Guards at depots, campuses and fenced yards walk the same round many times a night. They need a small four-wheeled patrol robot that learns the site, drives the round alone and reports what it sees. By day the same robot carries a case of equipment beside a technician.

It works outdoors in rain and tyre spray on paving and level gravel, but is never hosed down or driven through water. It must turn on the spot at the end of an aisle. It must see all round to find its way, and judge depth ahead. Anyone nearby must be able to stop the wheels by hand without shutting down the computer. One person lifts it into a car.

The maker is a sheet-metal fabricator with a small machine shop. There is no money for moulds or press tools, and the press brake folds no further than 150 degrees. It is a middle-priced product: cost matters, but not above reliability.

| Item | Target or limit |
|---|---|
| Volume | 100 a year |
| Size, stowed, over everything | 510 x 420 x 280 mm |
| Mass | 6 kg |
| Load | 25 kg case, 150 mm long, 100 mm high, centre of mass at mid-height |
| Top speed | 1.8 m/s empty, 0.5 m/s loaded |
| Slope | short gravel banks of 20 degrees, loaded |
| Parking | stays put on 20 degrees, stopped or switched off |
| Ground clearance | at least 30 mm |
| Running time | 5 h, driving half of it at 0.5 m/s, empty |
| Supply | 12 V, 21 W average on that round |
| Computing | 40 TOPS |
| Connections | Ethernet, USB, RS232; 12.6 V charger with 5.5 x 2.1 mm plug |

---

**What the load does to a small robot**

The robot comes to about 6.9 kg, so with the case it weighs 31.9 kg, or 313 N. The case must sit behind the scanner, with the middle of its base 45 mm behind the wheels' midpoint. On a back that falls by 10 degrees it leans, which puts its centre of mass 8 mm further aft. The joint centre of mass is then about 40 mm behind that midpoint and 215 mm up. Each rear wheel carries 313 x 165 / 250 / 2 = 103 N. The robot tips backward at atan(85 / 215) = 21.6 degrees, only 1.6 more than the bank.

Turning on the spot is the hardest regular duty. With friction of 0.7 and the pivot midway, scrub takes 0.7 x 313 x 0.125 / 0.16 x 0.068 / 4 = 2.9 N m a wheel. The load moves the pivot aft, so I expect about 2.6, to be tested. An empty robot needs only some 0.6, so a motor chosen for the empty round would stall under the case.

**Four fixed wheels, four motors**

Steered front wheels would avoid the scrub, but can't turn the robot on the spot. A 136 x 60 tyre swung by 30 degrees also reaches 30 mm further inboard. At the front the hull would shrink from 250 to 190 mm, and two motors end to end would no longer fit there. Two motors with chains would each have to give over 5 N m, and the chains would need tensioning. So each wheel has its own motor on a fixed axle, and the two sides run at different speeds. There are no springs; the foam-filled tyres give a little.

The tyre diameter follows from clearance. The axle stands at 68 mm and the motor is 38.5 across, so the floor can lie at 40 mm, with screw heads at 37.8. A 110 mm tyre would bring them to about 25.

**Torque at the wheel**

The bought 12 V gearmotor is rated at 2.6 N m at 244 rpm and gives 4.4 N m briefly at 16 A. At 1.8 m/s the wheel turns at 253 rpm, below the motor's unloaded 274 at 12 V. Nose first on a 20 degree gravel bank, the front wheels are nearly unloaded, and I estimate 4.3 to 4.4 N m at each rear motor. That is all that the motor can give.

The motors lie in opposed pairs. Each is 111 mm long behind its face, which leaves 8 mm between their tails and sets the hull's width.

**Keeping the wheel's load out of the gearbox**

A wheel fixed to the 8 mm motor shaft would be simplest. In a skid turn with a friction of 1, 103 N of side force at 68 mm radius and 103 N of weight 45 mm from the motor face make 11.6 N m. The shaft would see 11,600 / 50 = 230 MPa, reversing at every turn, even before its flats weaken it.

Instead, a stainless hub runs in two 15 x 24 x 5 bearings, 16.5 mm apart, inside the rim. The outer one takes up to about 590 N, roughly half its usual static rating. A phosphor bronze Oldham coupling passes torque only. The turned aluminium housing and the gearmotor share one bore in a 7 mm milled plate, so they line up without adjustment. Four screws clamp housing, side panel and tub to that plate.

**A hull that the brake can make**

A moulded shell needs tooling and still needs a frame. Laser-cut and bent sheet is both. Steel as stiff in bending would be about 1.05 mm thick and weigh twice as much as 1.52 mm aluminium, adding some 2.4 kg. So the hull is 5052, powder-coated outside and anodised for most inner pieces.

The tub's sides double the outer walls at the drives. Two cross members tie opposite motor plates together and divide the hull into three bays: computer in front, battery in the middle, drive board behind. The nose is one blank. Its side screws, and those on the tail's flank tabs, pass 6 mm holes in the side panels, since several bends lie between one screw and the next.

**Carrying 25 kg on a cover**

The rear cover is 1.9 mm thick, about twice as stiff as the hull gauge. Taken as a flat strip without its wings, it sees about 80 MPa. A slot in its front lip slides onto a shelf on the bulkhead, and its tail rests on a ledge. Even with all 245 N on the shelf, 4 mm from the web, the stress is 245 x 4 / 32 = 31 MPa. Since the slot can slide, the tail panel takes the fore-and-aft thrust, through tabs screwed to both flanks. The wings' edges are folded under by 150 degrees, the brake's limit.

Nose first on a 20 degree bank the case lies at 30 degrees. A mat alone would then need a friction of tan 30 = 0.58, more than I trust a wet one to give. So each wing has two slots of 28 x 6 mm as strap eyes, and a non-slip mat and two 25 mm straps with flat hooks go in the box. With 50 N in each of the four strap ends, the friction needed falls to about 123 / (212 + 190) = 0.31. Each end bends its wing by up to 50 x 48 = 2,400 N mm, about 66 MPa if a strip 60 mm wide takes it. The eyes lie outside the flanks, so rain that falls through them lands outside the hull.

**Rain**

I don't try to seal a hull with this many seams. Foam closes the joint between the covers, a hood shelters the computer, and a splash guard walls in the drive board. Leads from the other bays climb over the guard's folded edge, caps close the tail ports, and each bay has two drains.

**Power, stopping and wiring**

A 100 Wh lithium pack feeds the drive board and, through a 19 V converter, a bought 40 TOPS computer. On the specified round the computer takes 7 W, sensors 4, relays and board 2, converters 1 and motors 5 on average: 19 W, or 5.3 h.

The stop button stands on the open roof ahead of the scanner; on the right flank, between the rear tyre and the cover's wing, a hand would have little room. Its top is 5.5 mm lower than that of the scanner's base, so the beam passes over it. It opens the circuit of four relay coils. Each relay parts its motor from the bridge and lays a brake resistor across it; the computer stays on. A holding brake on each motor would add length where only 8 mm is free, so there is none yet.

Each motor has one ten-core lead, whose plug passes a 25 mm grommet. Clips on the bulkhead hold five of the leads that cross it. The bought lidar stands on the roof, and the depth camera looks through the nose.

**Assembly and service**

The drives drop into the tub, their shafts through open slots. Cross members, bulkhead, battery and boards follow, then hood, guard, tail, right side, nose and left side. Hubs, housings and wheels come next, then antennas and rear cover.

A wheel comes off with one screw. Two screws free the rear cover and open the way to the drive board. A side panel comes off only after its wheels and bearing housings, so a motor change is a bench job.

**Check against the brief**

Four changes asked for here aren't in the model that follows: depth sensors on the tail, a sealed window for the depth camera, brakes and a larger pack. All four hold up its release.

- Volume: met; the metal pieces made in the shop need no mould or press tool, and the foam seal only a simple cutting die.
- Size: met, 459 x 380 x 248 mm with antennas folded forward. The brakes may widen it to the full 420.
- Mass: missed, about 6.9 kg. The four gearmotors alone weigh 1.6 kg, and smaller ones can't turn the loaded robot. Does the buyer accept that, plus the brakes and a larger pack?
- Lifting by one person: met, 6.9 kg; from the ground into a car, at 0.4 m reach, the NIOSH equation allows about 9 kg without handles. Brakes and pack have to be added to that sum.
- Load: to be tested; cover, shelf, bearings and strap eyes hold by calculation: the sheet sees at most about 80 MPa, and yields at about 190.
- Depth ahead, and learning, driving and reporting the round alone: not shown; camera and software have to be tested on site, also at night, as the model has no lamp.
- View all round: empty, the scan passes over the folded antennas; raised, each hides a few degrees, so radio range must be tested with them folded. Missed loaded. The case hides the lidar's view aft, and the loaded robot climbs banks tail first. Depth sensors on the tail must cover the blind side; their type, their place among ports and vents, and their wiring have to be worked out.
- Speed: 0.5 m/s loaded is within the motor's range; to be tested. 1.8 m/s empty is missed on a part-used pack: it takes at least 12 x 253 / 274 = 11.1 V, and the pack falls to 10 V. Does the buyer accept that, or faster gearing with less torque?
- Turning on the spot: to be tested loaded.
- Bank of 20 degrees: to be tested; nose first there is no torque to spare. Accelerating there at 0.3 m/s² would lift the front wheels, so the controller eases off. Rated torque is enough for only about 13 degrees. So the controller keeps the loaded robot's tail uphill, where it tips only at atan(165 / 215) = 37.5 degrees and all four wheels pull.
- Parking: to be tested empty, where gear friction should just hold. Missed loaded: I estimate a creep of 0.14 m/s on 20 degrees, so it mustn't be parked loaded on a slope. Each motor must get a spring-applied brake; at the permitted width of 420 mm a pair has 48 mm. Its size and current have to be worked out, and the pack must grow to suit, as 5 h leaves only 1 W, or 0.5 W a brake while driving.
- Clearance: met empty, 37.8 mm against 30. How far the load squashes the tyres has to be measured; beyond 7.8 mm they need stiffer foam.
- Running time and draw: 5.3 h and 19 W by estimate, without the brakes; to be tested. Driving without halts brings it to about 4 h, and loaded gravel work to under 2.
- Computing, connections and 12 V supply: met by the bought units. The computer gives its full 40 TOPS only in its 15 W mode, which cuts the running time to under 4 h. So both aren't met at once; does the buyer need them together, at 27 W and 135 Wh before the brakes? Charging also runs through the drive board, and is to be tested.
- Stopping by hand: to be tested. The one stop button, on the roof, can be reached from either side. On a slope the loaded robot still creeps after a stop, as it does when parked, so the brakes must act on this button too.
- Rain and spray: to be tested. The depth camera has no rain rating, so it needs a sealed window first.
- Cost: not costed.

design.py (build123d, millimetres) builds the pieces and their assembly, and ends with product, the parts list, where each made piece names the folder of its shop programs. Its other words: bodies: what moves as one, the first standing still; joins: how the copies of a body hold; joints: a tree, each at 0 in the pose drawn; after: joints that move first; holds_by: the pair that keeps a setting, or hand, or load; stops: copies that meet at the end of a range; rolls: how it runs on the floor; cables: drawn only; order: each copy with the way it comes from, and how far; show: about six seconds of the product at work; along: threaded on before the wire is fixed; carries: the load of its use; yearly: how many are made in a year; spec: the ratings, loads, sizes and flows of such a product; drives: what moves each axis; tools: tool points with their payload; tolerances: datums, sizes and fits that matter, by piece. Part 1 of 3:

FILE: design.py
"""Four-wheeled skid-steer patrol robot: a hull of bent sheet, four gearmotors, lidar and depth camera."""

from math import atan2, cos, degrees, radians, sin, tan

from build123d import *

# The nose points to +x. SIDES are the robot's left (+y) and right (-y); ENDS its front and rear.
LEFT, RIGHT = SIDES = (1, -1)
FRONT, REAR = ENDS = (1, -1)
UP, DOWN = (Align.CENTER, Align.CENTER, Align.MIN), (Align.CENTER, Align.CENTER, Align.MAX)

# ---------------------------------------------------------------- sheet and fasteners
SHEET_T, BACK_T = 1.52, 1.9  # stock gauges: of the hull, and of the rear cover, which bears the load; each bends to an inner radius of its thickness
GUARD_T = 0.76  # stock gauge of the splash guard and the computer's hood
RELIEF, LEDGE, CORNER_R, SEAM = 1.5, 2.5, 2, 0.3
M3_CLEAR, M4_CLEAR, M3_CORE, M4_CORE = 3.4, 4.5, 2.5, 3.3
M4_LOOSE = 6  # under a flanged head, where several bends lie between one screw and the next
CLINCH_HOLE = {3: 4.2, 4: 5.4}  # self-clinching nuts and standoffs
HULL_SCREW_L, LONG_SCREW_L, HULL_SCREW_HEAD, SMALL_SCREW_L = 8, 12, 9.4, 8
PANEL_PLAY = 0.4  # round a button or socket, before the hole is coated
STANDOFF_L, STUD_L = 10, 10
GROMMET_BORE, GROMMET_HOLE, GROMMET_D, GROMMET_LIP = 25, 28, 33, 1.5  # passes a motor's plug
ROOF_GROMMET_BORE, ROOF_GROMMET_HOLE, ROOF_GROMMET_D = 6, 16, 20  # its hole passes the lidar's plug
CLIP, CLIP_GRIP, TIE_OUT, TIE_D, TIE_T = (14, 5, 10), 7, 6, 4.2, 1.2  # edge clip with its cable tie

# ---------------------------------------------------------------- wheels
WHEELBASE, TRACK = 250, 320
TYRE_D, TYRE_W, TYRE_WALL = 136, 60, 2
AXLE_Z = TYRE_D / 2
LUG_H, LUG_R, LUG_ROW, TREAD_REPEATS = 3.5, 5.6, 10.5, 10
SHOULDER_R, SHOULDER_W, BULGE_R = 60.5, 46, 46
RIM_D, RIM_LIP_D, RIM_MOUTH, RIM_W, RIM_LIP_T = 56, 62, 52, 59, 2  # 2.2 inch model wheel
RIM_SEAT, RIM_WEB, RIM_RIBS, RIM_HOLE_D, RIM_HOLE_R = 3.2, 4, 6, 7, 15
HEX_AF, HEX_L, HEX_SOCKET = 12, 6, 5.5  # 12 mm model wheel hexagon
WASHER_D, WASHER_T = 12, 1

# ---------------------------------------------------------------- hull
BELLY_Z, WALL_Y, KNEE_Z, FLANK_LEAN = 40, 125, 115, 40
FLANK_TOP_Z, OPENING_X, SILL_Z, HULL_REAR_X = 204, 33, 147, -181
NOSE_X, FACE_LOW_Z, FACE_TOP_Z, DECK_Z, BROW_ANGLE, CHIN_ANGLE = 249, 162, 195.5, 207, 27, 35
NOSE_PROUD = 1.5  # the nose stands ahead of the side panels' edges
SKIRT_Z = BELLY_Z + 1
INNER_Y, INNER_KNEE_Z = WALL_Y - SHEET_T, KNEE_Z - SHEET_T * tan(radians(FLANK_LEAN / 2))
BROW_X = NOSE_X - (DECK_Z - FACE_TOP_Z) / tan(radians(BROW_ANGLE))
SLOT_X, SLOT_L, SLOT_UP, SLOT_W, SLOT_SKEW = (87, -165), 57, 10.5, 15.5, 7.5  # "up" is measured along the flank from the knee
NOSE_FLANK_SCREWS, NOSE_WALL_SCREW = ((199, 103), (228, 51)), (179, 81.5)
WAIST_SCREW_X, WAIST_SCREW_Z = 48, 53
NOSE_TAB, CHIN_TAB, CHIN_TAB_X, TAB_RAKE = 26, 18.5, 152, 6  # the rake clears the brake's punch
EDGE_TAB, EDGE_TAB_RAKE = 8, 8  # the folds that round the sides of face and brow
TUB_X, TUB_TOP_Z, TUB_SHOULDER_X, TUB_WAIST_X, TUB_WAIST_Z = 149, 101, 100, 72, 64
LIP_Y, LIP_H = 112, 20  # the tub's end lips
SHAFT_SLOT = 10  # in the tub's sides: each motor's shaft drops through it
DRAIN_D, DRAIN_X, DRAIN_Y = 5, (-160, 0, 150), 100  # in the floor of each of the three bays
TAIL_TOP_Y, TAIL_NECK_Z, TAIL_LEDGE, TAIL_TAB, TAIL_TAB_Z = 88, 157, 14, 22, (47, 110)
TAIL_SCREW_X, TAIL_SCREW_Z, TAIL_LIP_SCREW = -162, (58, 98), (60, 52)
STAY_Z, STAY_REACH, STAY_SCREW_UP = (123, 152), (8, 30), 35  # the tail's tabs inside the flanks, raked to pass the slots; their screws lie under the wings
VENT_L, VENT_W, VENT_PITCH, VENTS, VENT_Z = 26, 4, 12, 11, 88  # in the tail
BULKHEAD_X, CROSS_REAR_X, CROSS_Y, CROSS_FOOT, TRAY_END_X = 36, -42, 113, 20, 152
FOOT_SCREW_IN, FOOT_SCREW_Y = 12, 80
LEAD_HOLE_Y, LEAD_HOLE_Z, WEB_WINDOW = 90, 63, (120, 30)
APRON_Y, APRON_Z = 68, 68  # the rear tray's end hangs behind the vents
TRAY_WINDOWS = {FRONT: ((44, 100), [(98, 0)]), REAR: ((64, 60), [(-94, 38), (-94, -38)])}  # size and places, under computer and drive board
BULKHEAD_Y, BULKHEAD_LOW_Z, BULKHEAD_KNEE_Z = 105, 82, 125
SHELF_Y, SHELF_Z, SHELF_L, SHELF_TAPER = 42, 197, 14, 2  # the bulkhead's shelf, which enters the rear cover's front lip
ARCH_Y, ARCH_KNEE_Z, ARCH_TOP_Y, ARCH_TOP_Z = 72, 135, 40, 164
BULKHEAD_SCREW_Y, BULKHEAD_SCREW_Z, DECK_SCREW_Y, DECK_SCREW_Z, DECK_LIP = (80, 97), 91, 20, 183, 32
CLIP_Y, CLIP_Z = {"lidar": 12, "camera": -14, "computer": -32, "stop button": 30}, 114  # under the arch, and on its left leg

# ---------------------------------------------------------------- white covers
ROOF_Z = DECK_Z + SHEET_T
SEAM_X, SEAM_Y, COVER_GAP, COVER_DROOP = 32, 51, 1, 24
COVER_FRONT_X, COVER_FRONT_Y, COVER_CORNER, COVER_TIP = 228, 47, 6, (36.5, 99)
COVER_REAR_X, COVER_REAR_Y, COVER_REAR_Z = -176, 101, 173.5
WING_REAR_X, WING_TIP_X, CREASE_Y, CREASE_ANGLE = -174, 37, (105, 168), -2
WING_EDGE_Y, FLAP_Y, FLAP_X = (142, 185), 115, 35  # the edge as it would be if the fold were sharp
FLAP_FOLD = 150
COVER_LIP_Z, COVER_SCREW_Y, COVER_SCREW_Z = 150, 60, 158
COVER_STUD_X, COVER_STUD_Y = 208, 25
FRONT_LIP_Y, FRONT_LIP_Z, SHELF_SLOT = 49, 189, (2 * SHELF_Y + 1, 2.2)
SEAL_T, SEAL_PRESS, SEAL_LAP, SEAL_END_Y = 2, 0.5, 7, 98  # foam under the covers' seam
TAIL_X = COVER_REAR_X + BACK_T
LOAD_X = -45  # the middle of a load 150 long on the back
LOAD_EYE, LOAD_EYE_X, LOAD_EYE_Y = (28, 6), (LOAD_X - 35, LOAD_X + 35), 105  # slots in the wings for the load's straps, outside the flanks

# ---------------------------------------------------------------- wheel drive; lengths run outward from the motor's face
GEARBOX_D, GEARBOX_L, CAN_D, CAN_L, ENCODER_D, ENCODER_L = 36, 41, 38.5, 57, 35, 13  # three planetary stages on a 550 motor
SHAFT_D, SHAFT_FLATS, SHAFT_L, SHAFT_IN, FLATS_AT, BOSS_D, BOSS_L = 8, 6, 20, 18, 2.5, 20, 2
MOTOR_PCD, MOTOR_THREAD_L, MOTOR_SCREW_L = 28, 6, 8  # 36 mm planetary gearmotor face
BEARING_BORE, BEARING_D, BEARING_W, BEARINGS_AT = 15, 24, 5, (16, 32.5)  # 6802-2RS
RING_T, RING_W, RING_GAP, RING_GROOVE_D, RING_GROOVE_W = 1.2, 1.75, 5, 24.8, 1.3  # snap ring SB 24 and its groove
HUB_FLOAT, FELT_T, FELT_GAP, LEAD_IN = 0.15, 2, 0.35, 0.4
PLATE_T, PLATE_W, PLATE_LOW, PLATE_TOP, PLATE_R = 7, 46, -21, 34, 4
COUNTERBORE_D, COUNTERBORE_DEPTH, PLATE_SCREW_X, PLATE_SCREW_UP = 6, 3.2, 17, 25
TRAY_SCREW_X, TRAY_TAP_DEPTH, TRAY_DRILL_DEPTH = 9, 7.5, 9.5
HOUSING_D, FLANGE_D, FLANGE_T, FLANGE_PCD, WALL_HOLE = 28, 48, 3, 39, 21.5
PILOT_AT, PILOT_PLAY, PILOT_BORE, SHOULDER_D, SHOULDER_AT = 4, 0.04, 17.5, 21, 13
COUPLING_D, COUPLING_AT, COUPLING_L, COUPLING_PLAY, END_FLOAT = 16, 3, 12, 0.06, 0.5
WINDOW_L, WINDOW_R, GROOVE_W, GROOVE_DEPTH, DOG_L = 11, 2.5, 5, 3.7, 3.5
HUB_D, HUB_JOURNAL_END, HUB_NECK_D, HUB_NOSE = 17, 41.2, 14, 1
HUB_BORE, HUB_BORE_L, HUB_TAP_DEPTH, HEX_PLAY = 9, 20, 9, 0.1
MOTOR_Y = INNER_Y - SHEET_T - PLATE_T
MOTOR_L = GEARBOX_L + CAN_L + ENCODER_L
FLANGE_AT = PLATE_T + 2 * SHEET_T
INNER_AT, OUTER_AT = BEARINGS_AT
INNER_END = INNER_AT + BEARING_W
RING_END = OUTER_AT + BEARING_W + HUB_FLOAT + RING_T
HOUSING_END = RING_END + FELT_GAP + FELT_T
HUB_START = COUPLING_AT + COUPLING_L + END_FLOAT - DOG_L
HUB_END = TRACK / 2 + RIM_SEAT - MOTOR_Y
TRAY_Z = AXLE_Z + PLATE_TOP + SHEET_T
MOTOR_HOLES = [(MOTOR_PCD / 2 * cos(radians(a)), MOTOR_PCD / 2 * sin(radians(a))) for a in range(0, 360, 90)]
FLANGE_HOLES = [(FLANGE_PCD / 2 * cos(radians(a)), FLANGE_PCD / 2 * sin(radians(a))) for a in range(45, 360, 90)]
PLATE_HOLES = [(x * PLATE_SCREW_X, PLATE_SCREW_UP) for x in ENDS]
TOP_SPEED, RATED_TORQUE, PEAK_TORQUE = 1800, 2.6, 4.4  # mm/s and N m

# ---------------------------------------------------------------- sensors, antennas, buttons
LIDAR_X, LIDAR_W, LIDAR_H, LIDAR_BASE_H, LIDAR_CORNER = 73, 77, 39, 21, (36.5, 23.5)
LIDAR_DOME_D, LIDAR_TOP_D, LIDAR_TAB = 71.5, 70, (15, 43, 4.5)
LIDAR_NOTCH, LIDAR_BADGE, LIDAR_BADGE_Z = (16, 2.5), (32, 8), 11.5
LIDAR_HOLES, LIDAR_LEAD_X, LIDAR_LEAD_D, LIDAR_ROTOR_D = 54, 42, 7, 62
CAMERA_W, CAMERA_H, CAMERA_L, CAMERA_Z, CAMERA_PROUD, CAMERA_RIM, CAMERA_GAP = 90, 25, 25, 178, 0.5, 3, 0.4
CAMERA_EYES = ((-33, 10), (-11.5, 16), (17.5, 10), (32.5, 8))  # y and diameter: imager, projector, imager, colour
CAMERA_HOLES, CAMERA_SCREW_L, BRACKET_Y, BRACKET_TOP, BRACKET_DROP = 45, 5, 32, 24, 35
CAMERA_SET, CAMERA_WASHER_T = 0.8, 0.5  # it can be set so far up and down; its screws may enter by 3
CAMERA_TAP_DEPTH, TRIPOD_D, TRIPOD_PITCH, TRIPOD_DEPTH = 4, 6.35, 1.27, 6  # 1/4-20 tripod socket, unused
CAMERA_BACK_X = NOSE_X + CAMERA_PROUD - CAMERA_L
ANTENNA_X, ANTENNAS = 107, {"upper": (50, 23), "lower": (33.5, 0)}  # up the flank, and swivel from level
ANTENNA_D, ANTENNA_L, ANTENNA_HINGE, ANTENNA_HEEL, ANTENNA_ROUND = 13, 159, 30, 6, 45
ANTENNA_BASE, ANTENNA_SHOULDER, ANTENNA_TIP, TONGUE_W, TONGUE_T = (2.5, 14), 20, (7, 10), 8, 4
SMA_D, SMA_PITCH, SMA_L, SMA_HOLE = 6.35, 0.706, 9.5, 6.7  # RP-SMA, 1/4-36
POWER_X, POWER_Z, POWER_D, POWER_BEZEL, POWER_L = -10, 99, 19, 22, 28
STOP_X, STOP_D, STOP_BEZEL, STOP_L, BUTTON_STROKE = 165, 16, 19, 20, 2.5
STOP_FLAT = 7  # from its axis to the flat that keeps it from turning
PORT_Z, JACK_Y, JACK_D = 134, 80, 8
PORTS = {"Ethernet": (-45, 16.5, 14, 27.5, 26), "USB": (0, 14.5, 7.5, 28, 24), "Serial": (45, 18, 10, 25, 22)}  # y, window, screws apart, depth
SERIAL_FLANGE, SERIAL_SHELL, SERIAL_PIN_PITCH = (30.8, 12.5), (18.4, 9.3, 6), (2.77, 2.84)  # DE-9 of IEC 60807-3
POST_D, POST_PITCH, POST_AF, POST_H, POST_L = 2.85, 0.635, 4.75, 4.75, 6.35  # its 4-40 UNC jack posts
PORT_WALL, JACK_BORE, JACK_PROUD = (1, 1.2), 5.7, 2
CAP_T, CAP_BRIM, CAP_PLUG, CAP_GRIP, CAP_WALL, CAP_TAB = 1.5, 1.5, 6, 0.1, 0.8, (8, 1.5, 4)  # rubber caps on the ports

# ---------------------------------------------------------------- electrics inside
BATTERY, BATTERY_X = (70, 116, 39), -3
PAD, PAD_SQUEEZE = (40, 100, 3), 1
STRAP_W, STRAP_FOOT, STRAP_STUD_OUT = 40, 20, 12
FLOOR_Z = BELLY_Z + SHEET_T
BATTERY_Z = FLOOR_Z + PAD[2] - PAD_SQUEEZE
STRAP_Z = BATTERY_Z + BATTERY[2] + PAD[2] - PAD_SQUEEZE + SHEET_T
STRAP_Y = BATTERY[1] / 2 + 0.5 + SHEET_T
CARD_Z, CARD_T = TRAY_Z - SHEET_T + STANDOFF_L, 1.6
COMPUTER_X, COMPUTER, COMPUTER_HOLES, COMPUTER_HOLE_D, COOLER_X = 98, (79, 100), (58, 86), 2.75, 10  # Jetson Orin Nano carrier, for M2.5
MODULE, MODULE_UP, MODULE_POSTS, COOLER_H = (45, 70, 1.2), 4.5, [(-19, -32), (-19, 32)], 26
COMPUTER_PORTS = {"power": (40, 9, 11), "usb 1": (4, 14, 15.5), "usb 2": (-13, 14, 15.5), "ethernet": (-31, 15, 13.5), "usb c": (22, 9, 3.5)}  # y, width, height
CONVERTER_AT, CONVERTER, CONVERTER_HOLES, CONVERTER_EAR = (98, 88), (46, 36, 20), 56, 2.5
BOARD_X, BOARD, BOARD_R, BOARD_HOLE_D = -94, (94, 164), 3, 3.2
PLUG_H = 18  # a mated plug above the board
BOARD_HOLES = [(x * 41, y) for x in ENDS for y in (-77, 0, 77)]
SOCKETS = {  # on the drive board
    "front left": (20, 73), "rear left": (-20, 73), "front right": (20, -73), "rear right": (-20, -73),
    "battery": (-38, 21), "charge": (-38, -12), "power button": (-27, -16), "stop button": (-39, 36),
    "converter": (-27, -29), "computer": (39, -14), "lidar": (39, 14)}
GUARD_X, GUARD_Y, GUARD_Z, GUARD_LIP, GUARD_LIP_FOLD = -44, 88, 167, 8, 120  # the splash guard's front wall
GUARD_TOP = ((GUARD_X, 181), (-122, 177), (-171, 167))  # its sides end 4 under the rear cover
GUARD_FOOT_X = (-138, -64)
HOOD_X, HOOD_Y, HOOD_Z, HOOD_FLAP = (52, 148), 56, 154, 36  # over the computer, 14 above its fan
GUARD_FOOT, GUARD_SCREW_OUT, GUARD_SCREW_IN = 13, 7, 10  # the feet of both


# ================================================================ places
def place(at, out, x_dir=None):
    """A place on a face: z points out of it."""
    return Location(Plane(at, x_dir=x_dir, z_dir=out))


def behind(spot, depth):
    """The place on the far side of a stack of that thickness, looking the other way."""
    return spot * Location((0, 0, -depth), (180, 0, 0))


def sunk(spot, depth):
    return spot * Pos(0, 0, -depth)


def on_wall(side, x, z):
    return place((x, side * WALL_Y, z), (0, side, 0), (1, 0, 0))


def on_flank(side, x, up):
    lean = radians(FLANK_LEAN)
    return place((x, side * (WALL_Y - up * sin(lean)), KNEE_Z + up * cos(lean)), (0, side * cos(lean), sin(lean)), (1, 0, 0))


def on_top(x, y, z):
    return Pos(x, y, z)


def from_below(x, y, z):
    return place((x, y, z), (0, 0, -1), (1, 0, 0))


def from_behind(x, y, z):
    return place((x, y, z), (-1, 0, 0), (0, -1, 0))


def on_axle(end, side, along=0):
    """On a wheel's axis, so far from the motor's face: z outward, y up."""
    return place((end * WHEELBASE / 2, side * (MOTOR_Y + along), AXLE_Z), (0, side, 0), (-side, 0, 0))


def flank_point(side, x, z, inset=0):
    lean = radians(FLANK_LEAN)
    return Vector(x, side * (WALL_Y - (z - KNEE_Z) * tan(lean) - inset / cos(lean)), z)


def chin_x(z, inset=0):
    return NOSE_X - (FACE_LOW_Z - z) * tan(radians(CHIN_ANGLE)) - inset / cos(radians(CHIN_ANGLE))


def over(plane, x, y):
    """The point of a sloping plane above x, y."""
    n, o = plane.z_dir, plane.origin
    return Vector(x, y, o.Z - (n.X * (x - o.X) + n.Y * (y - o.Y)) / n.Z)


def drooping(a, b, side):
    """The plane through the line a-b that falls away to that side."""
    fall = Vector(0, side * cos(radians(COVER_DROOP)), -sin(radians(COVER_DROOP)))
    return Plane(a, z_dir=(Vector(b) - Vector(a)).cross(fall))


def both_sides(half):
    """A symmetric outline from its left half."""
    return [*half, *((x, -y, z) for x, y, z in reversed(half))]


CORNERS = {"front left": (FRONT, LEFT), "front right": (FRONT, RIGHT), "rear left": (REAR, LEFT), "rear right": (REAR, RIGHT)}
WEB_X = {FRONT: BULKHEAD_X, REAR: CROSS_REAR_X}
BACK_RISE = Vector(SEAM_X - COVER_REAR_X, 0, ROOF_Z - COVER_REAR_Z).normalized()
BACK = Plane((SEAM_X, 0, ROOF_Z), x_dir=BACK_RISE, z_dir=BACK_RISE.cross(Vector(0, 1, 0)))  # the rear cover's top
LIDAR = Pos(LIDAR_X, 0, ROOF_Z)
LIDAR_LEAD = LIDAR * Pos(LIDAR_LEAD_X, 0)
CAMERA = place((CAMERA_BACK_X, 0, CAMERA_Z), (1, 0, 0), (0, 1, 0))
POWER_BUTTON, STOP_BUTTON = on_wall(LEFT, POWER_X, POWER_Z), on_top(STOP_X, 0, ROOF_Z)
ANTENNA_FEET = [on_flank(RIGHT, ANTENNA_X, up) * Rot(0, 0, swivel) for up, swivel in ANTENNAS.values()]
JACK = from_behind(TAIL_X, JACK_Y, PORT_Z)
PORT_PLACES = {name: from_behind(TAIL_X, sizes[0], PORT_Z) for name, sizes in PORTS.items()}
LEAD_HOLES = {end: [place((WEB_X[end], side * LEAD_HOLE_Y, LEAD_HOLE_Z), (-end, 0, 0)) for side in SIDES] for end in ENDS}
CLIPS = {**{lead: place((BULKHEAD_X - SHEET_T / 2, y, ARCH_TOP_Z), (0, 0, -1), (0, 1, 0)) for lead, y in CLIP_Y.items()},
         "converter": place((BULKHEAD_X - SHEET_T / 2, ARCH_Y, CLIP_Z), (0, -1, 0), (0, 0, 1))}


def plate_screws(holes, along, corners):
    return [on_axle(end, side, along) * Pos(x, y) for end, side in corners for x, y in holes]


# Each screw's place is under its head.
HULL_SCREWS = {
    "drives": plate_screws(PLATE_HOLES, PLATE_T + SHEET_T, CORNERS.values()),
    **{("waist", side): [on_wall(side, end * WAIST_SCREW_X, WAIST_SCREW_Z) for end in ENDS] for side in SIDES},
    **{("nose", side): [*(on_flank(side, x, up) for x, up in NOSE_FLANK_SCREWS), on_wall(side, *NOSE_WALL_SCREW)] for side in SIDES},
    **{("tail", side): [on_wall(side, TAIL_SCREW_X, z) for z in TAIL_SCREW_Z] for side in SIDES},
    **{("stay", side): [on_flank(side, TAIL_SCREW_X, STAY_SCREW_UP)] for side in SIDES},
    **{("foot", end): [from_below(WEB_X[end] + end * FOOT_SCREW_IN, side * FOOT_SCREW_Y, BELLY_Z) for side in SIDES] for end in ENDS},
    "tail lip": [from_behind(TAIL_X, side * TAIL_LIP_SCREW[0], TAIL_LIP_SCREW[1]) for side in SIDES],
    "bulkhead": [from_behind(BULKHEAD_X - SHEET_T, side * y, BULKHEAD_SCREW_Z) for side in SIDES for y in BULKHEAD_SCREW_Y],
    "deck": [from_behind(BULKHEAD_X - SHEET_T, side * DECK_SCREW_Y, DECK_SCREW_Z) for side in SIDES],
    "cover": [from_behind(COVER_REAR_X, side * COVER_SCREW_Y, COVER_SCREW_Z) for side in SIDES]}
HOUSING_SCREWS = {name: plate_screws(FLANGE_HOLES, FLANGE_AT + FLANGE_T, [corner]) for name, corner in CORNERS.items()}
COMPUTER_SCREWS = {"computer": [on_top(COMPUTER_X + x * COMPUTER_HOLES[0] / 2, y * COMPUTER_HOLES[1] / 2, CARD_Z + CARD_T) for x in ENDS for y in SIDES]}
SMALL_SCREWS = {
    **{("tray", end): [on_top(end * WHEELBASE / 2 + x * TRAY_SCREW_X, side * (MOTOR_Y + PLATE_T / 2), TRAY_Z) for side in SIDES for x in ENDS] for end in ENDS},
    "converter": [on_top(CONVERTER_AT[0] + x * CONVERTER_HOLES / 2, CONVERTER_AT[1], TRAY_Z + CONVERTER_EAR) for x in ENDS],
    "board": [on_top(BOARD_X + x, y, CARD_Z + CARD_T) for x, y in BOARD_HOLES],
    **{use: [on_top(x, side * (y + GUARD_SCREW_OUT), TRAY_Z + GUARD_T) for x in (rear + GUARD_SCREW_IN, front - GUARD_SCREW_IN) for side in SIDES]
       for use, (rear, front), y in (("hood", HOOD_X, HOOD_Y), ("guard", GUARD_FOOT_X, GUARD_Y))},
    "lidar": [from_below(LIDAR_X + x * LIDAR_HOLES / 2, y * LIDAR_HOLES / 2, DECK_Z - SHEET_T) for x in ENDS for y in SIDES],
    "ports": [PORT_PLACES[name] * Pos(x * PORTS[name][3] / 2, 0) for name in ("Ethernet", "USB") for x in ENDS]}
JACK_POSTS = {"serial": [PORT_PLACES["Serial"] * Pos(x * PORTS["Serial"][3] / 2, 0) for x in ENDS]}
CAMERA_SCREWS = [from_behind(CAMERA_BACK_X - SHEET_T - CAMERA_WASHER_T, side * CAMERA_HOLES / 2, CAMERA_Z) for side in SIDES]


def screws(*uses):
    return [spot for use in uses for spot in HULL_SCREWS[use]]


# Clinch parts, by the sheet that they are pressed into.
CLINCH_NUTS = {
    "Tub": [behind(s, 2 * SHEET_T) for s in screws(("waist", LEFT), ("waist", RIGHT), "tail lip")],
    "Nose": [*(behind(s, 2 * SHEET_T) for s in screws(("nose", LEFT), ("nose", RIGHT))), *(behind(s, 2 * SHEET_T) for s in screws("deck"))],
    "Tail panel": [*(behind(s, 2 * SHEET_T) for s in screws(("tail", LEFT), ("tail", RIGHT), ("stay", LEFT), ("stay", RIGHT))), *(behind(s, BACK_T + SHEET_T) for s in screws("cover"))],
    "Front cross member": [*(behind(s, 2 * SHEET_T) for s in screws(("foot", FRONT))), *(behind(s, 2 * SHEET_T) for s in screws("bulkhead"))],
    "Rear cross member": [behind(s, 2 * SHEET_T) for s in screws(("foot", REAR))]}
SMALL_CLINCH_NUTS = {
    "Front cross member": [*(behind(s, CONVERTER_EAR + SHEET_T) for s in SMALL_SCREWS["converter"]), *(behind(s, GUARD_T + SHEET_T) for s in SMALL_SCREWS["hood"])],
    "Rear cross member": [behind(s, GUARD_T + SHEET_T) for s in SMALL_SCREWS["guard"]]}
STANDOFFS = {"Rear cross member": [sunk(s, CARD_T + STANDOFF_L) for s in SMALL_SCREWS["board"]]}
COMPUTER_STANDOFFS = {"Front cross member": [sunk(s, CARD_T + STANDOFF_L) for s in COMPUTER_SCREWS["computer"]]}
COVER_STUDS = {"Front cover": [from_below(COVER_STUD_X, side * COVER_STUD_Y, ROOF_Z) for side in SIDES]}
FLOOR_STUDS = {"Tub": [on_top(BATTERY_X, side * (STRAP_Y + STRAP_STUD_OUT), BELLY_Z) for side in SIDES]}
LOCK_NUTS = {"strap": [s * Pos(0, 0, 2 * SHEET_T) for s in FLOOR_STUDS["Tub"]],
             "cover": [s * Pos(0, 0, 3 * SHEET_T) for s in COVER_STUDS["Front cover"]]}


# ================================================================ bent sheet
class Flat:
    """One flat of a bent sheet. Its corners lie on the outer face, where the flats would meet if the bends were sharp."""

    def __init__(self, corners, outward, thick):
        corners = [Vector(c) for c in corners]
        area = sum((a.cross(b) for a, b in zip(corners, corners[1:] + corners[:1])), Vector())
        way = 1 if area.dot(Vector(outward)) > 0 else -1
        self.corners, self.normal, self.thick = corners[::way], area.normalized() * way, thick
        self.bends, self.children = {}, []

    def along(self, i):
        return (self.corners[(i + 1) % len(self.corners)] - self.corners[i]).normalized()

    def inward(self, i):
        return self.normal.cross(self.along(i))

    def side(self, a, b):
        """The number of the side on which a and b lie."""
        return next(i for i, c in enumerate(self.corners) if all(abs((Vector(p) - c).dot(self.inward(i))) < 1e-6 for p in (a, b)))

    def turned(self, a, b, angle):
        """The plane that is reached by bending down by that angle along a-b."""
        return Plane(a, z_dir=self.normal * cos(radians(angle)) - self.inward(self.side(a, b)) * sin(radians(angle)))

    def fold(self, a, b, *others):
        """The next flat, bent along a-b; its other corners follow from b round to a."""
        i, a, b = self.side(a, b), Vector(a), Vector(b)
        corners = [a, b, *map(Vector, others)]
        area = sum((p.cross(q) for p, q in zip(corners, corners[1:] + corners[:1])), Vector())
        child = Flat(corners, -area if (b - a).dot(self.along(i)) > 0 else area, self.thick)
        j = child.side(a, b)
        self.bends[i] = child.bends[j] = Bend(self, i, child, j)
        self.children.append(self.bends[i])
        return child

    def flange(self, a, b, reach):
        """A rectangular flat along a-b."""
        return self.fold(a, b, Vector(b) + Vector(reach), Vector(a) + Vector(reach))

    def corner(self, i):
        """Corner i, moved back to where the bends beside it begin."""
        h = (i - 1) % len(self.corners)
        u, v = self.inward(h), self.inward(i)
        p, q, g = *(self.bends[k].setback if k in self.bends else 0 for k in (h, i)), u.dot(v)
        return self.corners[i] + (u * (p - g * q) + v * (q - g * p)) / (1 - g * g)

    def ends(self, i):
        """The ends of side i, short of any bend that meets it."""
        h, k = (i - 1) % len(self.corners), (i + 1) % len(self.corners)
        return self.corner(i) + self.along(i) * RELIEF * (h in self.bends), self.corner(k) - self.along(i) * RELIEF * (k in self.bends)

    def sketch(self):
        points, free, count = [], [], len(self.corners)
        for i in range(count):
            h, corner = (i - 1) % count, self.corner(i)
            before = [self.bends[h].ends(self)[1]] if h in self.bends else []
            after = [self.bends[i].ends(self)[0]] if i in self.bends else []
            far = [p for p in before + after if (p - corner).length > LEDGE]
            if not before + after:
                free.append(corner)
            points += before + [corner] * (len(far) == len(before + after)) + after
        plane = Plane(self.corners[0], x_dir=self.along(0), z_dir=self.normal)
        with BuildSketch(plane) as outline:
            Polygon(*[tuple(plane.to_local_coords(p))[:2] for p in points], align=None)
            if free:
                fillet([outline.vertices().sort_by_distance(plane.to_local_coords(p))[0] for p in free], CORNER_R)
        return outline.sketch


class Bend:
    """The bend between two flats, at an inner radius of one thickness."""

    def __init__(self, flat, i, child, j):
        self.flat, self.child, self.sides, self.way = flat, child, {flat: i, child: j}, flat.along(i)
        self.angle = degrees(atan2(flat.normal.cross(child.normal).dot(self.way), flat.normal.dot(child.normal)))
        self.depth = 2 * flat.thick if self.angle > 0 else -flat.thick  # of its axis, under the outer face
        self.setback = self.depth * tan(radians(self.angle / 2))

    def ends(self, flat):
        spans = [sorted(p.dot(self.way) for p in f.ends(i)) for f, i in self.sides.items()]
        start = flat.corner(self.sides[flat])
        ends = [start + self.way * (s - start.dot(self.way)) for s in (max(s[0] for s in spans), min(s[1] for s in spans))]
        return ends if flat is self.flat else ends[::-1]

    def axis(self):
        return Axis(self.ends(self.flat)[0] - self.flat.normal * self.depth, self.way if self.angle > 0 else -self.way)

    def sketch(self):
        a, b = self.ends(self.flat)
        down = self.flat.normal * -self.flat.thick
        return Face(Wire.make_polygon([a, b, b + down, a + down]))


def fold_up(flat):
    """Adds a flat, with all that is bent from it, to the part that is being built."""
    extrude(flat.sketch(), amount=flat.thick, dir=-flat.normal)
    for bend in flat.children:
        revolve(bend.sketch(), bend.axis(), abs(bend.angle))
        fold_up(bend.child)


def pierce(spots, d, reach=2 * SHEET_T + 0.5):
    """Holes through the sheet that lies at these places or just behind them."""
    with Locations(*spots):
        Hole(d / 2, reach)


def drive_openings(corners):
    """The holes for a bearing housing's pilot and screws"""
    pierce(plate_screws([(0, 0)], FLANGE_AT, corners), WALL_HOLE)
    pierce(plate_screws(FLANGE_HOLES, FLANGE_AT, corners), M4_CLEAR)


# ================================================================ hull
def make_tub():
    """Floor pan; its sides carry the four drives and double the side walls"""
    front, rear = chin_x(BELLY_Z, SHEET_T + SEAM), TAIL_X + SHEET_T
    floor = Flat(both_sides([(front, INNER_Y, BELLY_Z), (rear, INNER_Y, BELLY_Z)]), (0, 0, -1), SHEET_T)
    profile = [(TUB_X, BELLY_Z), (TUB_X, TUB_TOP_Z), (TUB_SHOULDER_X, TUB_TOP_Z), (TUB_WAIST_X, TUB_WAIST_Z)]
    profile = [(-TUB_X, BELLY_Z), *profile, *((-x, z) for x, z in profile[:0:-1])]
    for side in SIDES:
        floor.fold(*[(x, side * INNER_Y, z) for x, z in profile])
    floor.flange((front, LIP_Y, BELLY_Z), (front, -LIP_Y, BELLY_Z), (LIP_H * sin(radians(CHIN_ANGLE)), 0, LIP_H * cos(radians(CHIN_ANGLE))))
    floor.flange((rear, LIP_Y, BELLY_Z), (rear, -LIP_Y, BELLY_Z), (0, 0, LIP_H))
    with BuildPart() as tub:
        fold_up(floor)
        drive_openings(CORNERS.values())
        with BuildSketch(*[Plane(spot) for spot in plate_screws([(0, 0)], PLATE_T, CORNERS.values())]):
            Rectangle(SHAFT_SLOT, TUB_TOP_Z - AXLE_Z, align=(Align.CENTER, Align.MIN))
        extrude(amount=SHEET_T, mode=Mode.SUBTRACT)
        pierce([from_below(x, side * DRAIN_Y, BELLY_Z) for x in DRAIN_X for side in SIDES], DRAIN_D)
        pierce(screws("drives", ("foot", FRONT), ("foot", REAR)), M4_CLEAR)
        pierce(CLINCH_NUTS["Tub"], CLINCH_HOLE[4])
        pierce(FLOOR_STUDS["Tub"], 3)
    return tub.part


def side_panel(side):
    """Upright wall and leaning flank, with a slot over each wheel."""
    face_x, knee_x = NOSE_X - NOSE_PROUD, chin_x(KNEE_Z, NOSE_PROUD)
    brow_x = face_x - (FLANK_TOP_Z - FACE_TOP_Z + 1) / tan(radians(BROW_ANGLE))
    wall = [(HULL_REAR_X, KNEE_Z), (knee_x, KNEE_Z), (chin_x(SKIRT_Z, NOSE_PROUD), SKIRT_Z), (TAIL_X, SKIRT_Z), (HULL_REAR_X, WAIST_SCREW_Z)]
    flank = [*wall[:2], (face_x, FACE_LOW_Z), (face_x, FACE_TOP_Z - 1), (brow_x, FLANK_TOP_Z), (OPENING_X, FLANK_TOP_Z), (OPENING_X, SILL_Z), (HULL_REAR_X, SILL_Z)]
    sheet = Flat([(x, side * WALL_Y, z) for x, z in wall], (0, side, 0), SHEET_T)
    sheet.fold(*[flank_point(side, x, z) for x, z in flank])
    drives = [(end, side) for end in ENDS]
    with BuildPart() as panel:
        fold_up(sheet)
        with BuildSketch(Plane(on_flank(side, 0, SLOT_UP))) as slots:
            with Locations(*[(x, 0) for x in SLOT_X]):
                Polygon(*[(x, -side * up) for x, up in ((0, 0), (SLOT_L, 0), (SLOT_L + SLOT_SKEW, SLOT_W), (SLOT_SKEW, SLOT_W))][::-side], align=None)
            fillet(slots.vertices(), 1)
        extrude(amount=-SHEET_T, mode=Mode.SUBTRACT)
        pierce(screws(("waist", side), ("tail", side)), M4_CLEAR)
        pierce(screws(("nose", side), ("stay", side)), M4_LOOSE)
        drive_openings(drives)
        pierce(plate_screws(PLATE_HOLES, FLANGE_AT, drives), HULL_SCREW_HEAD + 1.6)
        if side == LEFT:
            pierce([POWER_BUTTON], POWER_D + PANEL_PLAY)
        else:
            pierce(ANTENNA_FEET, SMA_HOLE)
    return panel.part


def make_left_panel():
    return side_panel(LEFT)


def make_right_panel():
    return side_panel(RIGHT)


def make_nose():
    """Chin, camera face, brow and roof deck in one blank; its tabs lie inside the side panels."""
    edge = lambda x, z, gap=0: tuple(flank_point(LEFT, x, z, SHEET_T + gap))
    across = lambda x, z, gap=0: both_sides([edge(x, z, gap)])
    low, top, brow = across(NOSE_X, FACE_LOW_Z), across(NOSE_X, FACE_TOP_Z), across(BROW_X, DECK_Z)
    face = Flat([*low, *top[::-1]], (1, 0, 0), SHEET_T)
    chin = face.fold(*low[::-1], *both_sides([edge(chin_x(INNER_KNEE_Z), INNER_KNEE_Z), (chin_x(SKIRT_Z), INNER_Y, SKIRT_Z)]))
    forehead = face.fold(*top, *brow[::-1])
    deck = forehead.fold(*brow, *across(BULKHEAD_X, DECK_Z)[::-1])
    deck.flange(*across(BULKHEAD_X, DECK_Z, 2), (0, 0, -DECK_LIP))
    for side in SIDES:
        inside = lambda x, z: flank_point(side, x, z, SHEET_T)
        down = (inside(0, KNEE_Z) - inside(0, DECK_Z)).normalized()
        deck.flange(inside(BROW_X, DECK_Z), inside(BULKHEAD_X + 2 * SHEET_T, DECK_Z), down * NOSE_TAB)
        for flat, a, b in ((face, inside(NOSE_X, FACE_LOW_Z), inside(NOSE_X, FACE_TOP_Z)), (forehead, inside(NOSE_X, FACE_TOP_Z), inside(BROW_X, DECK_Z))):
            way = (b - a).normalized()
            reach = (way * way.X - Vector(1, 0, 0)).normalized() * EDGE_TAB
            flat.fold(a, b, b + reach - way * EDGE_TAB_RAKE, a + reach + way * EDGE_TAB_RAKE)
        a, b = inside(NOSE_X, FACE_LOW_Z), inside(chin_x(INNER_KNEE_Z), INNER_KNEE_Z)
        way = (b - a).normalized()
        reach = (way * way.X - Vector(1, 0, 0)).normalized() * (CHIN_TAB + 3)
        chin.fold(a, b, b + reach, a + reach + way * TAB_RAKE)
        foot_z, tab_z = SKIRT_Z + 1, INNER_KNEE_Z - 2
        turn_z = FACE_LOW_Z - (chin_x(FACE_LOW_Z, CHIN_TAB) - CHIN_TAB_X) / tan(radians(CHIN_ANGLE))
        tab = [(chin_x(tab_z), tab_z), (chin_x(foot_z), foot_z), (CHIN_TAB_X, FLOOR_Z + 2), (CHIN_TAB_X, turn_z), (chin_x(tab_z, CHIN_TAB), tab_z)]
        chin.fold(*[(x, side * INNER_Y, z) for x, z in tab])
    with BuildPart() as nose:
        fold_up(face)
        with BuildSketch(Plane(CAMERA)):
            SlotOverall(CAMERA_W + 2 * CAMERA_GAP, CAMERA_H + 2 * CAMERA_GAP)
        extrude(amount=CAMERA_L, mode=Mode.SUBTRACT)
        pierce(CLINCH_NUTS["Nose"], CLINCH_HOLE[4], SHEET_T + 0.1)
        pierce([*SMALL_SCREWS["lidar"], *COVER_STUDS["Front cover"]], M3_CLEAR)
        pierce([LIDAR_LEAD], ROOF_GROMMET_HOLE)
        with BuildSketch(Plane(STOP_BUTTON)):
            Circle((STOP_D + PANEL_PLAY) / 2)
            split(bisect_by=Plane.YZ.offset(STOP_FLAT + PANEL_PLAY / 2), keep=Keep.BOTTOM)
        extrude(amount=-2 * SHEET_T, mode=Mode.SUBTRACT)
    return nose.part


def make_tail_panel():
    """Rear wall with the ports, the charge socket and vents; the rear cover lies on its ledge, and two tabs stay it on the flanks against the load's thrust"""
    top = both_sides([tuple(over(BACK.offset(-BACK_T), TAIL_X, TAIL_TOP_Y))])
    flank = lambda z: tuple(flank_point(LEFT, TAIL_X, z, SHEET_T))
    sheet = Flat(both_sides([(TAIL_X, INNER_Y, SKIRT_Z), flank(INNER_KNEE_Z), flank(TAIL_NECK_Z), top[0]]), (-1, 0, 0), SHEET_T)
    sheet.flange(*top, BACK_RISE * TAIL_LEDGE)
    for side in SIDES:
        sheet.flange(*[(TAIL_X, side * INNER_Y, z) for z in TAIL_TAB_Z], (TAIL_TAB, 0, 0))
        low, high = (flank_point(side, TAIL_X, z, SHEET_T) for z in STAY_Z)
        sheet.fold(low, high, high + (STAY_REACH[1], 0, 0), low + (STAY_REACH[0], 0, 0))
    with BuildPart() as tail:
        fold_up(sheet)
        pierce(CLINCH_NUTS["Tail panel"], CLINCH_HOLE[4], SHEET_T + 0.1)
        pierce(screws("tail lip"), M4_CLEAR)
        pierce(SMALL_SCREWS["ports"] + JACK_POSTS["serial"], M3_CLEAR)
        pierce([JACK], JACK_D + PANEL_PLAY)
        with BuildSketch(Plane(from_behind(TAIL_X, 0, PORT_Z))):
            for y, w, h, *_ in PORTS.values():
                with Locations((-y, 0)):
                    RectangleRounded(w + 2 * SEAM, h + 2 * SEAM, 1)
            with Locations((0, VENT_Z - PORT_Z)), GridLocations(VENT_PITCH, 0, VENTS, 1):
                SlotOverall(VENT_L, VENT_W, rotation=90)
        extrude(amount=-SHEET_T, mode=Mode.SUBTRACT)
    return tail.part


def cross_member(end, name):
    """A channel across the hull: one wall of the battery bay, and a tray that ties two motor plates together."""
    x, ear_y = WEB_X[end], INNER_Y - 0.6
    web = Flat(both_sides([(x, CROSS_Y, FLOOR_Z), (x, CROSS_Y, TRAY_Z)]), (-end, 0, 0), SHEET_T)
    web.flange((x, CROSS_Y, FLOOR_Z), (x, -CROSS_Y, FLOOR_Z), (end * CROSS_FOOT, 0, 0))
    tray = both_sides([(end * (TUB_SHOULDER_X - 15), CROSS_Y, TRAY_Z), (end * TUB_SHOULDER_X, ear_y, TRAY_Z), (end * (TUB_X - 1), ear_y, TRAY_Z), (end * TRAY_END_X, CROSS_Y - 10, TRAY_Z)])
    top = web.fold((x, -CROSS_Y, TRAY_Z), (x, CROSS_Y, TRAY_Z), *tray)
    if end == REAR:
        top.flange(*both_sides([(-TRAY_END_X, APRON_Y, TRAY_Z)]), (0, 0, APRON_Z - TRAY_Z))
    window, places = TRAY_WINDOWS[end]
    with BuildPart() as member:
        fold_up(web)
        pierce(CLINCH_NUTS[name], CLINCH_HOLE[4], SHEET_T + 0.1)
        pierce([spot for table in (STANDOFFS, COMPUTER_STANDOFFS, SMALL_CLINCH_NUTS) for spot in table.get(name, [])], CLINCH_HOLE[3])
        pierce(SMALL_SCREWS["tray", end], M3_CLEAR)
        pierce(LEAD_HOLES[end], GROMMET_HOLE)
        with BuildSketch(Plane(place((x, 0, (FLOOR_Z + TRAY_Z) / 2), (-end, 0, 0), (0, 1, 0)))):
            RectangleRounded(*WEB_WINDOW, 8)
        extrude(amount=-SHEET_T, mode=Mode.SUBTRACT)
        with BuildSketch(Plane.XY.offset(TRAY_Z)), Locations(*places):
            RectangleRounded(*window, 8)
        extrude(amount=-SHEET_T, mode=Mode.SUBTRACT)
    return member.part


def make_front_cross_member():
    """Carries the computer"""
    return cross_member(FRONT, "Front cross member")


def make_rear_cross_member():
    """Carries the drive board; its apron keeps what the vents let in off the motors"""
    return cross_member(REAR, "Rear cross member")


def make_bulkhead():
    """An arch that props the roof deck; the rear cover's front lip bears on the root of its short shelf"""
    half = [(SHELF_Y, SHELF_Z), (BULKHEAD_Y, BULKHEAD_KNEE_Z), (BULKHEAD_Y, BULKHEAD_LOW_Z), (ARCH_Y, BULKHEAD_LOW_Z), (ARCH_Y, ARCH_KNEE_Z), (ARCH_TOP_Y, ARCH_TOP_Z)]
    arch = Flat(both_sides([(BULKHEAD_X, y, z) for y, z in half]), (1, 0, 0), SHEET_T)
    shelf = both_sides([(BULKHEAD_X, SHELF_Y, SHELF_Z), (BULKHEAD_X - SHELF_L / 2, SHELF_Y, SHELF_Z), (BULKHEAD_X - SHELF_L, SHELF_Y - SHELF_TAPER, SHELF_Z)])
    arch.fold(shelf[-1], *shelf[:-1])
    with BuildPart() as bulkhead:
        fold_up(arch)
        pierce(screws("bulkhead", "deck"), M4_CLEAR)
    return bulkhead.part


# ================================================================ covers and brackets
def make_front_cover():
    """A level roof that tapers to the nose, with two triangular sides that droop."""
    rear_x = SEAM_X + COVER_GAP
    top = Flat(both_sides([(COVER_FRONT_X, COVER_FRONT_Y, ROOF_Z), (rear_x, SEAM_Y, ROOF_Z)]), (0, 0, 1), SHEET_T)
    for side in SIDES:
        a, b = (rear_x, side * SEAM_Y, ROOF_Z), (COVER_FRONT_X, side * COVER_FRONT_Y, ROOF_Z)
        slope = drooping(a, b, side)
        top.fold(a, b, over(slope, COVER_FRONT_X, side * (COVER_FRONT_Y + COVER_CORNER)), over(slope, COVER_TIP[0], side * COVER_TIP[1]))
    with BuildPart() as cover:
        fold_up(top)
        pierce(SMALL_SCREWS["lidar"], M3_CLEAR)
        pierce(COVER_STUDS["Front cover"], 3)
        pierce([LIDAR_LEAD], ROOF_GROMMET_D + 1)
        pierce([STOP_BUTTON], STOP_D + 2 * PANEL_PLAY)
    return cover.part


def make_rear_cover():
    """Sloping back with a lip at each end and two wings; each wing has two eyes for the load's straps and a faint crease, and its edge is folded under."""
    front, rear = both_sides([(SEAM_X, SEAM_Y, ROOF_Z)]), both_sides([(COVER_REAR_X, COVER_REAR_Y, COVER_REAR_Z)])
    top = Flat([*rear, *front[::-1]], (0, 0, 1), BACK_T)
    top.fold(*front, *both_sides([(SEAM_X, FRONT_LIP_Y, FRONT_LIP_Z)])[::-1])
    top.fold(*rear, *both_sides([(COVER_REAR_X, TAIL_TOP_Y, COVER_LIP_Z)])[::-1])
    eyes = []
    for side in SIDES:
        a, b = Vector(SEAM_X, side * SEAM_Y, ROOF_Z), Vector(COVER_REAR_X, side * COVER_REAR_Y, COVER_REAR_Z)
        line = lambda plane, ys, front_x=WING_TIP_X: [over(plane, x, side * y) for x, y in zip((WING_REAR_X, front_x), ys)]
        crease = line(drooping(a, b, side), CREASE_Y)
        wing = top.fold(a, a + (b - a) * ((WING_REAR_X - a.X) / (b.X - a.X)), *crease)
        eyes += [place(over(drooping(a, b, side), x, side * LOAD_EYE_Y), wing.normal, Vector(0, 1, 0).cross(wing.normal).normalized()) for x in LOAD_EYE_X]
        edge = line(wing.turned(*crease, CREASE_ANGLE), WING_EDGE_Y)
        brim = wing.fold(*crease, *edge[::-1])
        brim.fold(*edge, *line(brim.turned(*edge, FLAP_FOLD), (FLAP_Y, FLAP_Y), FLAP_X)[::-1])
    with BuildPart() as cover:
        fold_up(top)
        pierce(screws("cover"), M4_LOOSE)
        with BuildSketch(*[Plane(eye) for eye in eyes]):
            RectangleRounded(*LOAD_EYE, 1.5)
        extrude(amount=-BACK_T, mode=Mode.SUBTRACT)
        with BuildSketch(Plane(from_behind(SEAM_X, 0, SHELF_Z - SHELF_SLOT[1] / 2))):
            RectangleRounded(*SHELF_SLOT, 0.4)
        extrude(amount=BACK_T, mode=Mode.SUBTRACT)
    return cover.part

def make_seam_seal():
    """Self-adhesive foam under the front cover's rear edge; the rear cover's lip and wings press on it, and rain runs off its ends, outside the flanks"""
    rear_x, front_x, z = SEAM_X - SEAL_PRESS, BULKHEAD_X, ROOF_Z - SHEET_T
    slopes = {side: drooping((SEAM_X + COVER_GAP, side * SEAM_Y, ROOF_Z), (COVER_FRONT_X, side * COVER_FRONT_Y, ROOF_Z), side) for side in SIDES}
    slopes = {side: slope.offset(-SHEET_T if slope.z_dir.Z > 0 else SHEET_T) for side, slope in slopes.items()}
    fold = slopes[LEFT].intersect(Plane.XY.offset(z))
    root = [tuple(fold.intersect(Plane.YZ.offset(x))) for x in (rear_x, front_x)]
    middle = Flat(both_sides(root), (0, 0, 1), SEAL_T)
    for side, slope in slopes.items():
        outline = [(front_x + SEAL_LAP, SEAM_Y + SEAL_LAP), (front_x + SEAL_LAP, SEAL_END_Y), (SEAM_X - SEAL_LAP, SEAL_END_Y), (SEAM_X - SEAL_LAP, SEAM_Y + SEAL_LAP)]
        middle.fold(*[(x, side * y, z) for x, y, z in root], *[over(slope, x, side * y) for x, y in outline])
    with BuildPart() as seal:
        fold_up(middle)
    return seal.part


def make_splash_guard():
    """Walls the drive board in between tray, tail and rear cover; the leads climb over its folded front edge, so that no water follows them"""
    top = both_sides([(GUARD_X, GUARD_Y, GUARD_Z)])
    front = Flat([*top, *both_sides([(GUARD_X, GUARD_Y, TRAY_Z)])[::-1]], (1, 0, 0), GUARD_T)
    front.flange(*both_sides([(GUARD_X, GUARD_Y - 3, GUARD_Z)]), Vector(0, 0, GUARD_LIP).rotate(Axis.Y, GUARD_LIP_FOLD))
    for side in SIDES:
        outline = [(GUARD_X, TRAY_Z + GUARD_T), *GUARD_TOP, (GUARD_TOP[-1][0], TRAY_Z + GUARD_T)]
        wall = front.fold(*[(x, side * GUARD_Y, z) for x, z in outline])
        wall.flange(*[(x, side * GUARD_Y, TRAY_Z + GUARD_T) for x in GUARD_FOOT_X], (0, side * GUARD_FOOT, 0))
    with BuildPart() as guard:
        fold_up(front)
        pierce(SMALL_SCREWS["guard"], M3_CLEAR + 0.6, GUARD_T + 0.1)
    return guard.part


def make_computer_hood():
    """Keeps rain and spray from the flanks' slots and the nose's seams off the computer; air and leads pass through its open rear and under its front flap"""
    line = lambda y, z: [(x, y, z) for x in HOOD_X]
    top = Flat([*line(HOOD_Y, HOOD_Z), *line(-HOOD_Y, HOOD_Z)[::-1]], (0, 0, 1), GUARD_T)
    for side in SIDES:
        heel = line(side * HOOD_Y, TRAY_Z + GUARD_T)
        top.fold(*line(side * HOOD_Y, HOOD_Z), *heel[::-1]).flange(*heel, (0, side * GUARD_FOOT, 0))
    top.flange(*both_sides([(HOOD_X[1], HOOD_Y - 2, HOOD_Z)]), (0, 0, -HOOD_FLAP))
    with BuildPart() as hood:
        fold_up(top)
        pierce(SMALL_SCREWS["hood"], M3_CLEAR + 0.6, GUARD_T + 0.1)
    return hood.part


def make_camera_bracket():
    """Hangs the camera from the deck"""
    top = both_sides([(CAMERA_BACK_X, BRACKET_Y, DECK_Z - SHEET_T)])
    back = Flat([*top, *[(x, y, z - BRACKET_DROP) for x, y, z in top[::-1]]], (1, 0, 0), SHEET_T)
    back.flange(*top, (-BRACKET_TOP, 0, 0))
    with BuildPart() as bracket:
        fold_up(back)
        pierce(LOCK_NUTS["cover"], M3_CLEAR)
        with BuildSketch(Plane(CAMERA)), GridLocations(CAMERA_HOLES, 0, 2, 1):
            SlotCenterToCenter(2 * CAMERA_SET, M3_CLEAR, rotation=90)
        extrude(amount=-SHEET_T, mode=Mode.SUBTRACT)
    return bracket.part


def make_battery_strap():
    """A hat over the battery"""
    line = lambda y, z: [(BATTERY_X + end * STRAP_W / 2, y, z) for end in ENDS]
    top = Flat([*line(STRAP_Y, STRAP_Z), *line(-STRAP_Y, STRAP_Z)[::-1]], (0, 0, 1), SHEET_T)
    for side in SIDES:
        heel = line(side * STRAP_Y, FLOOR_Z + SHEET_T)
        top.fold(*line(side * STRAP_Y, STRAP_Z), *heel[::-1]).flange(*heel, (0, side * STRAP_FOOT, 0))
    with BuildPart() as strap:
        fold_up(top)
        pierce(LOCK_NUTS["strap"], M3_CLEAR + 0.6)
    return strap.part


def make_battery_pad():
    """Foam above and below the battery, squeezed by a third"""
    with BuildPart() as pad:
        with BuildSketch():
            RectangleRounded(*PAD[:2], 4)
        extrude(amount=PAD[2])
    return pad.part


def make_drive_board():
    """Fuses, stop latch, four motor bridges with their relays and brake resistors, controller, inertial sensor, charge guard and 5 V supply"""
    with BuildPart() as board:
        with BuildSketch():
            RectangleRounded(*BOARD, BOARD_R)
            with Locations(*BOARD_HOLES):
                Circle(BOARD_HOLE_D / 2, mode=Mode.SUBTRACT)
        extrude(amount=CARD_T)
    return board.part


# ================================================================ wheel drive
def make_motor_plate():
    """Joins gearmotor, tub and tray; one bore centres the gearmotor from inside and the bearing housing from outside"""
    with BuildPart() as plate:
        with BuildSketch():
            with Locations((0, (PLATE_LOW + PLATE_TOP) / 2)):
                RectangleRounded(PLATE_W, PLATE_TOP - PLATE_LOW, PLATE_R)
        extrude(amount=PLATE_T)
        Hole(BOSS_D / 2)
        chamfer(plate.edges().filter_by(GeomType.CIRCLE).filter_by(lambda edge: edge.is_closed), LEAD_IN)
        with Locations(*[(x, y, PLATE_T) for x, y in MOTOR_HOLES]):
            CounterBoreHole(M3_CLEAR / 2, COUNTERBORE_D / 2, COUNTERBORE_DEPTH, PLATE_T)
        with Locations(*[(x, y, PLATE_T) for x, y in PLATE_HOLES + FLANGE_HOLES]):
            Hole(4 / 2, PLATE_T)
        with Locations(*[place((x * TRAY_SCREW_X, PLATE_TOP, PLATE_T / 2), (0, 1, 0)) for x in ENDS]):
            Hole(3 / 2, TRAY_TAP_DEPTH)
            Hole(M3_CORE / 2, TRAY_DRILL_DEPTH)
    return plate.part


def make_bearing_housing():
    """Holds a wheel's two bearings in one bore, between a shoulder and a snap ring; its flange clamps both walls to the motor plate"""
    pilot, groove_at = BOSS_D - PILOT_PLAY, RING_END - RING_GROOVE_W
    outside = [(pilot - 2 * LEAD_IN, PILOT_AT), (pilot, PILOT_AT + LEAD_IN), (pilot, FLANGE_AT), (FLANGE_D, FLANGE_AT), (FLANGE_D, FLANGE_AT + FLANGE_T),
               (HOUSING_D, FLANGE_AT + FLANGE_T), (HOUSING_D, HOUSING_END - LEAD_IN), (HOUSING_D - 2 * LEAD_IN, HOUSING_END)]
    inside = [(BEARING_D + 2 * LEAD_IN, HOUSING_END), (BEARING_D, HOUSING_END - LEAD_IN), (BEARING_D, RING_END), (RING_GROOVE_D, RING_END), (RING_GROOVE_D, groove_at),
              (BEARING_D, groove_at), (BEARING_D, INNER_AT), (SHOULDER_D, INNER_AT), (SHOULDER_D, SHOULDER_AT), (PILOT_BORE, SHOULDER_AT), (PILOT_BORE, PILOT_AT)]
    with BuildPart() as housing:
        with BuildSketch(Plane.XZ):
            Polygon(*[(d / 2, z) for d, z in outside + inside], align=None)
        revolve(axis=Axis.Z)
        with Locations(*FLANGE_HOLES):
            Hole(M4_CLEAR / 2)
    return housing.part


def make_coupling():
    """Oldham slider: it floats one way on the flats of the motor's shaft and the other way on the hub's dogs, and so passes torque only"""
    with BuildPart() as coupling:
        Cylinder(COUPLING_D / 2, COUPLING_L, align=UP)
        chamfer(coupling.edges().filter_by(GeomType.CIRCLE), LEAD_IN)
        with BuildSketch():
            RectangleRounded(WINDOW_L, SHAFT_FLATS + COUPLING_PLAY, WINDOW_R)
        extrude(amount=COUPLING_L, mode=Mode.SUBTRACT)
        with BuildSketch(Plane.XZ):
            flank = [(GROOVE_W / 2, COUPLING_L - GROOVE_DEPTH), (GROOVE_W / 2, COUPLING_L - LEAD_IN), (GROOVE_W / 2 + LEAD_IN, COUPLING_L)]
            Polygon(*flank, *[(-x, z) for x, z in flank[::-1]], align=None)
        extrude(amount=COUPLING_D, both=True, mode=Mode.SUBTRACT)
    return coupling.part


def make_hub():
    """Runs in two bearings; two dogs take the coupling's torque, and the motor's shaft ends free in its bore"""
    outside = [(BEARING_BORE - 2 * LEAD_IN, HUB_START), (BEARING_BORE, HUB_START + LEAD_IN), (BEARING_BORE, INNER_END), (HUB_D, INNER_END), (HUB_D, OUTER_AT),
               (BEARING_BORE, OUTER_AT), (BEARING_BORE, HUB_JOURNAL_END), (HUB_NECK_D, HUB_JOURNAL_END + HUB_NOSE), (HUB_NECK_D, HUB_END - HUB_NOSE), (HUB_NECK_D - 2 * HUB_NOSE, HUB_END)]
    with BuildPart() as hub:
        with BuildSketch(Plane.XZ):
            Polygon((0, HUB_START), *[(d / 2, z) for d, z in outside], (0, HUB_END), align=None)
        revolve(axis=Axis.Z)
        with Locations(place((0, 0, HUB_START), (0, 0, -1))):
            Hole(HUB_BORE / 2, HUB_BORE_L)
        with Locations((0, 0, HUB_START + HUB_BORE_L)):  # the drill's point
            Cone(HUB_BORE / 2, 0, HUB_BORE / 2 * tan(radians(20)), align=UP, mode=Mode.SUBTRACT)
        with Locations((0, 0, HUB_END)):
            Hole(4 / 2, HUB_TAP_DEPTH)
            Hole(M4_CORE / 2)
        with BuildSketch(Plane.XY.offset(HUB_END)):
            Circle(HUB_D / 2)
            RegularPolygon((HEX_AF - HEX_PLAY) / 2, 6, major_radius=False, mode=Mode.SUBTRACT)
        extrude(amount=-HEX_L, mode=Mode.SUBTRACT)
        with BuildSketch(Plane.XY.offset(HUB_START)):
            Circle(HUB_D / 2)
            Rectangle(GROOVE_W - COUPLING_PLAY, HUB_D + 1, mode=Mode.SUBTRACT)
        extrude(amount=DOG_L, mode=Mode.SUBTRACT)
    return hub.part
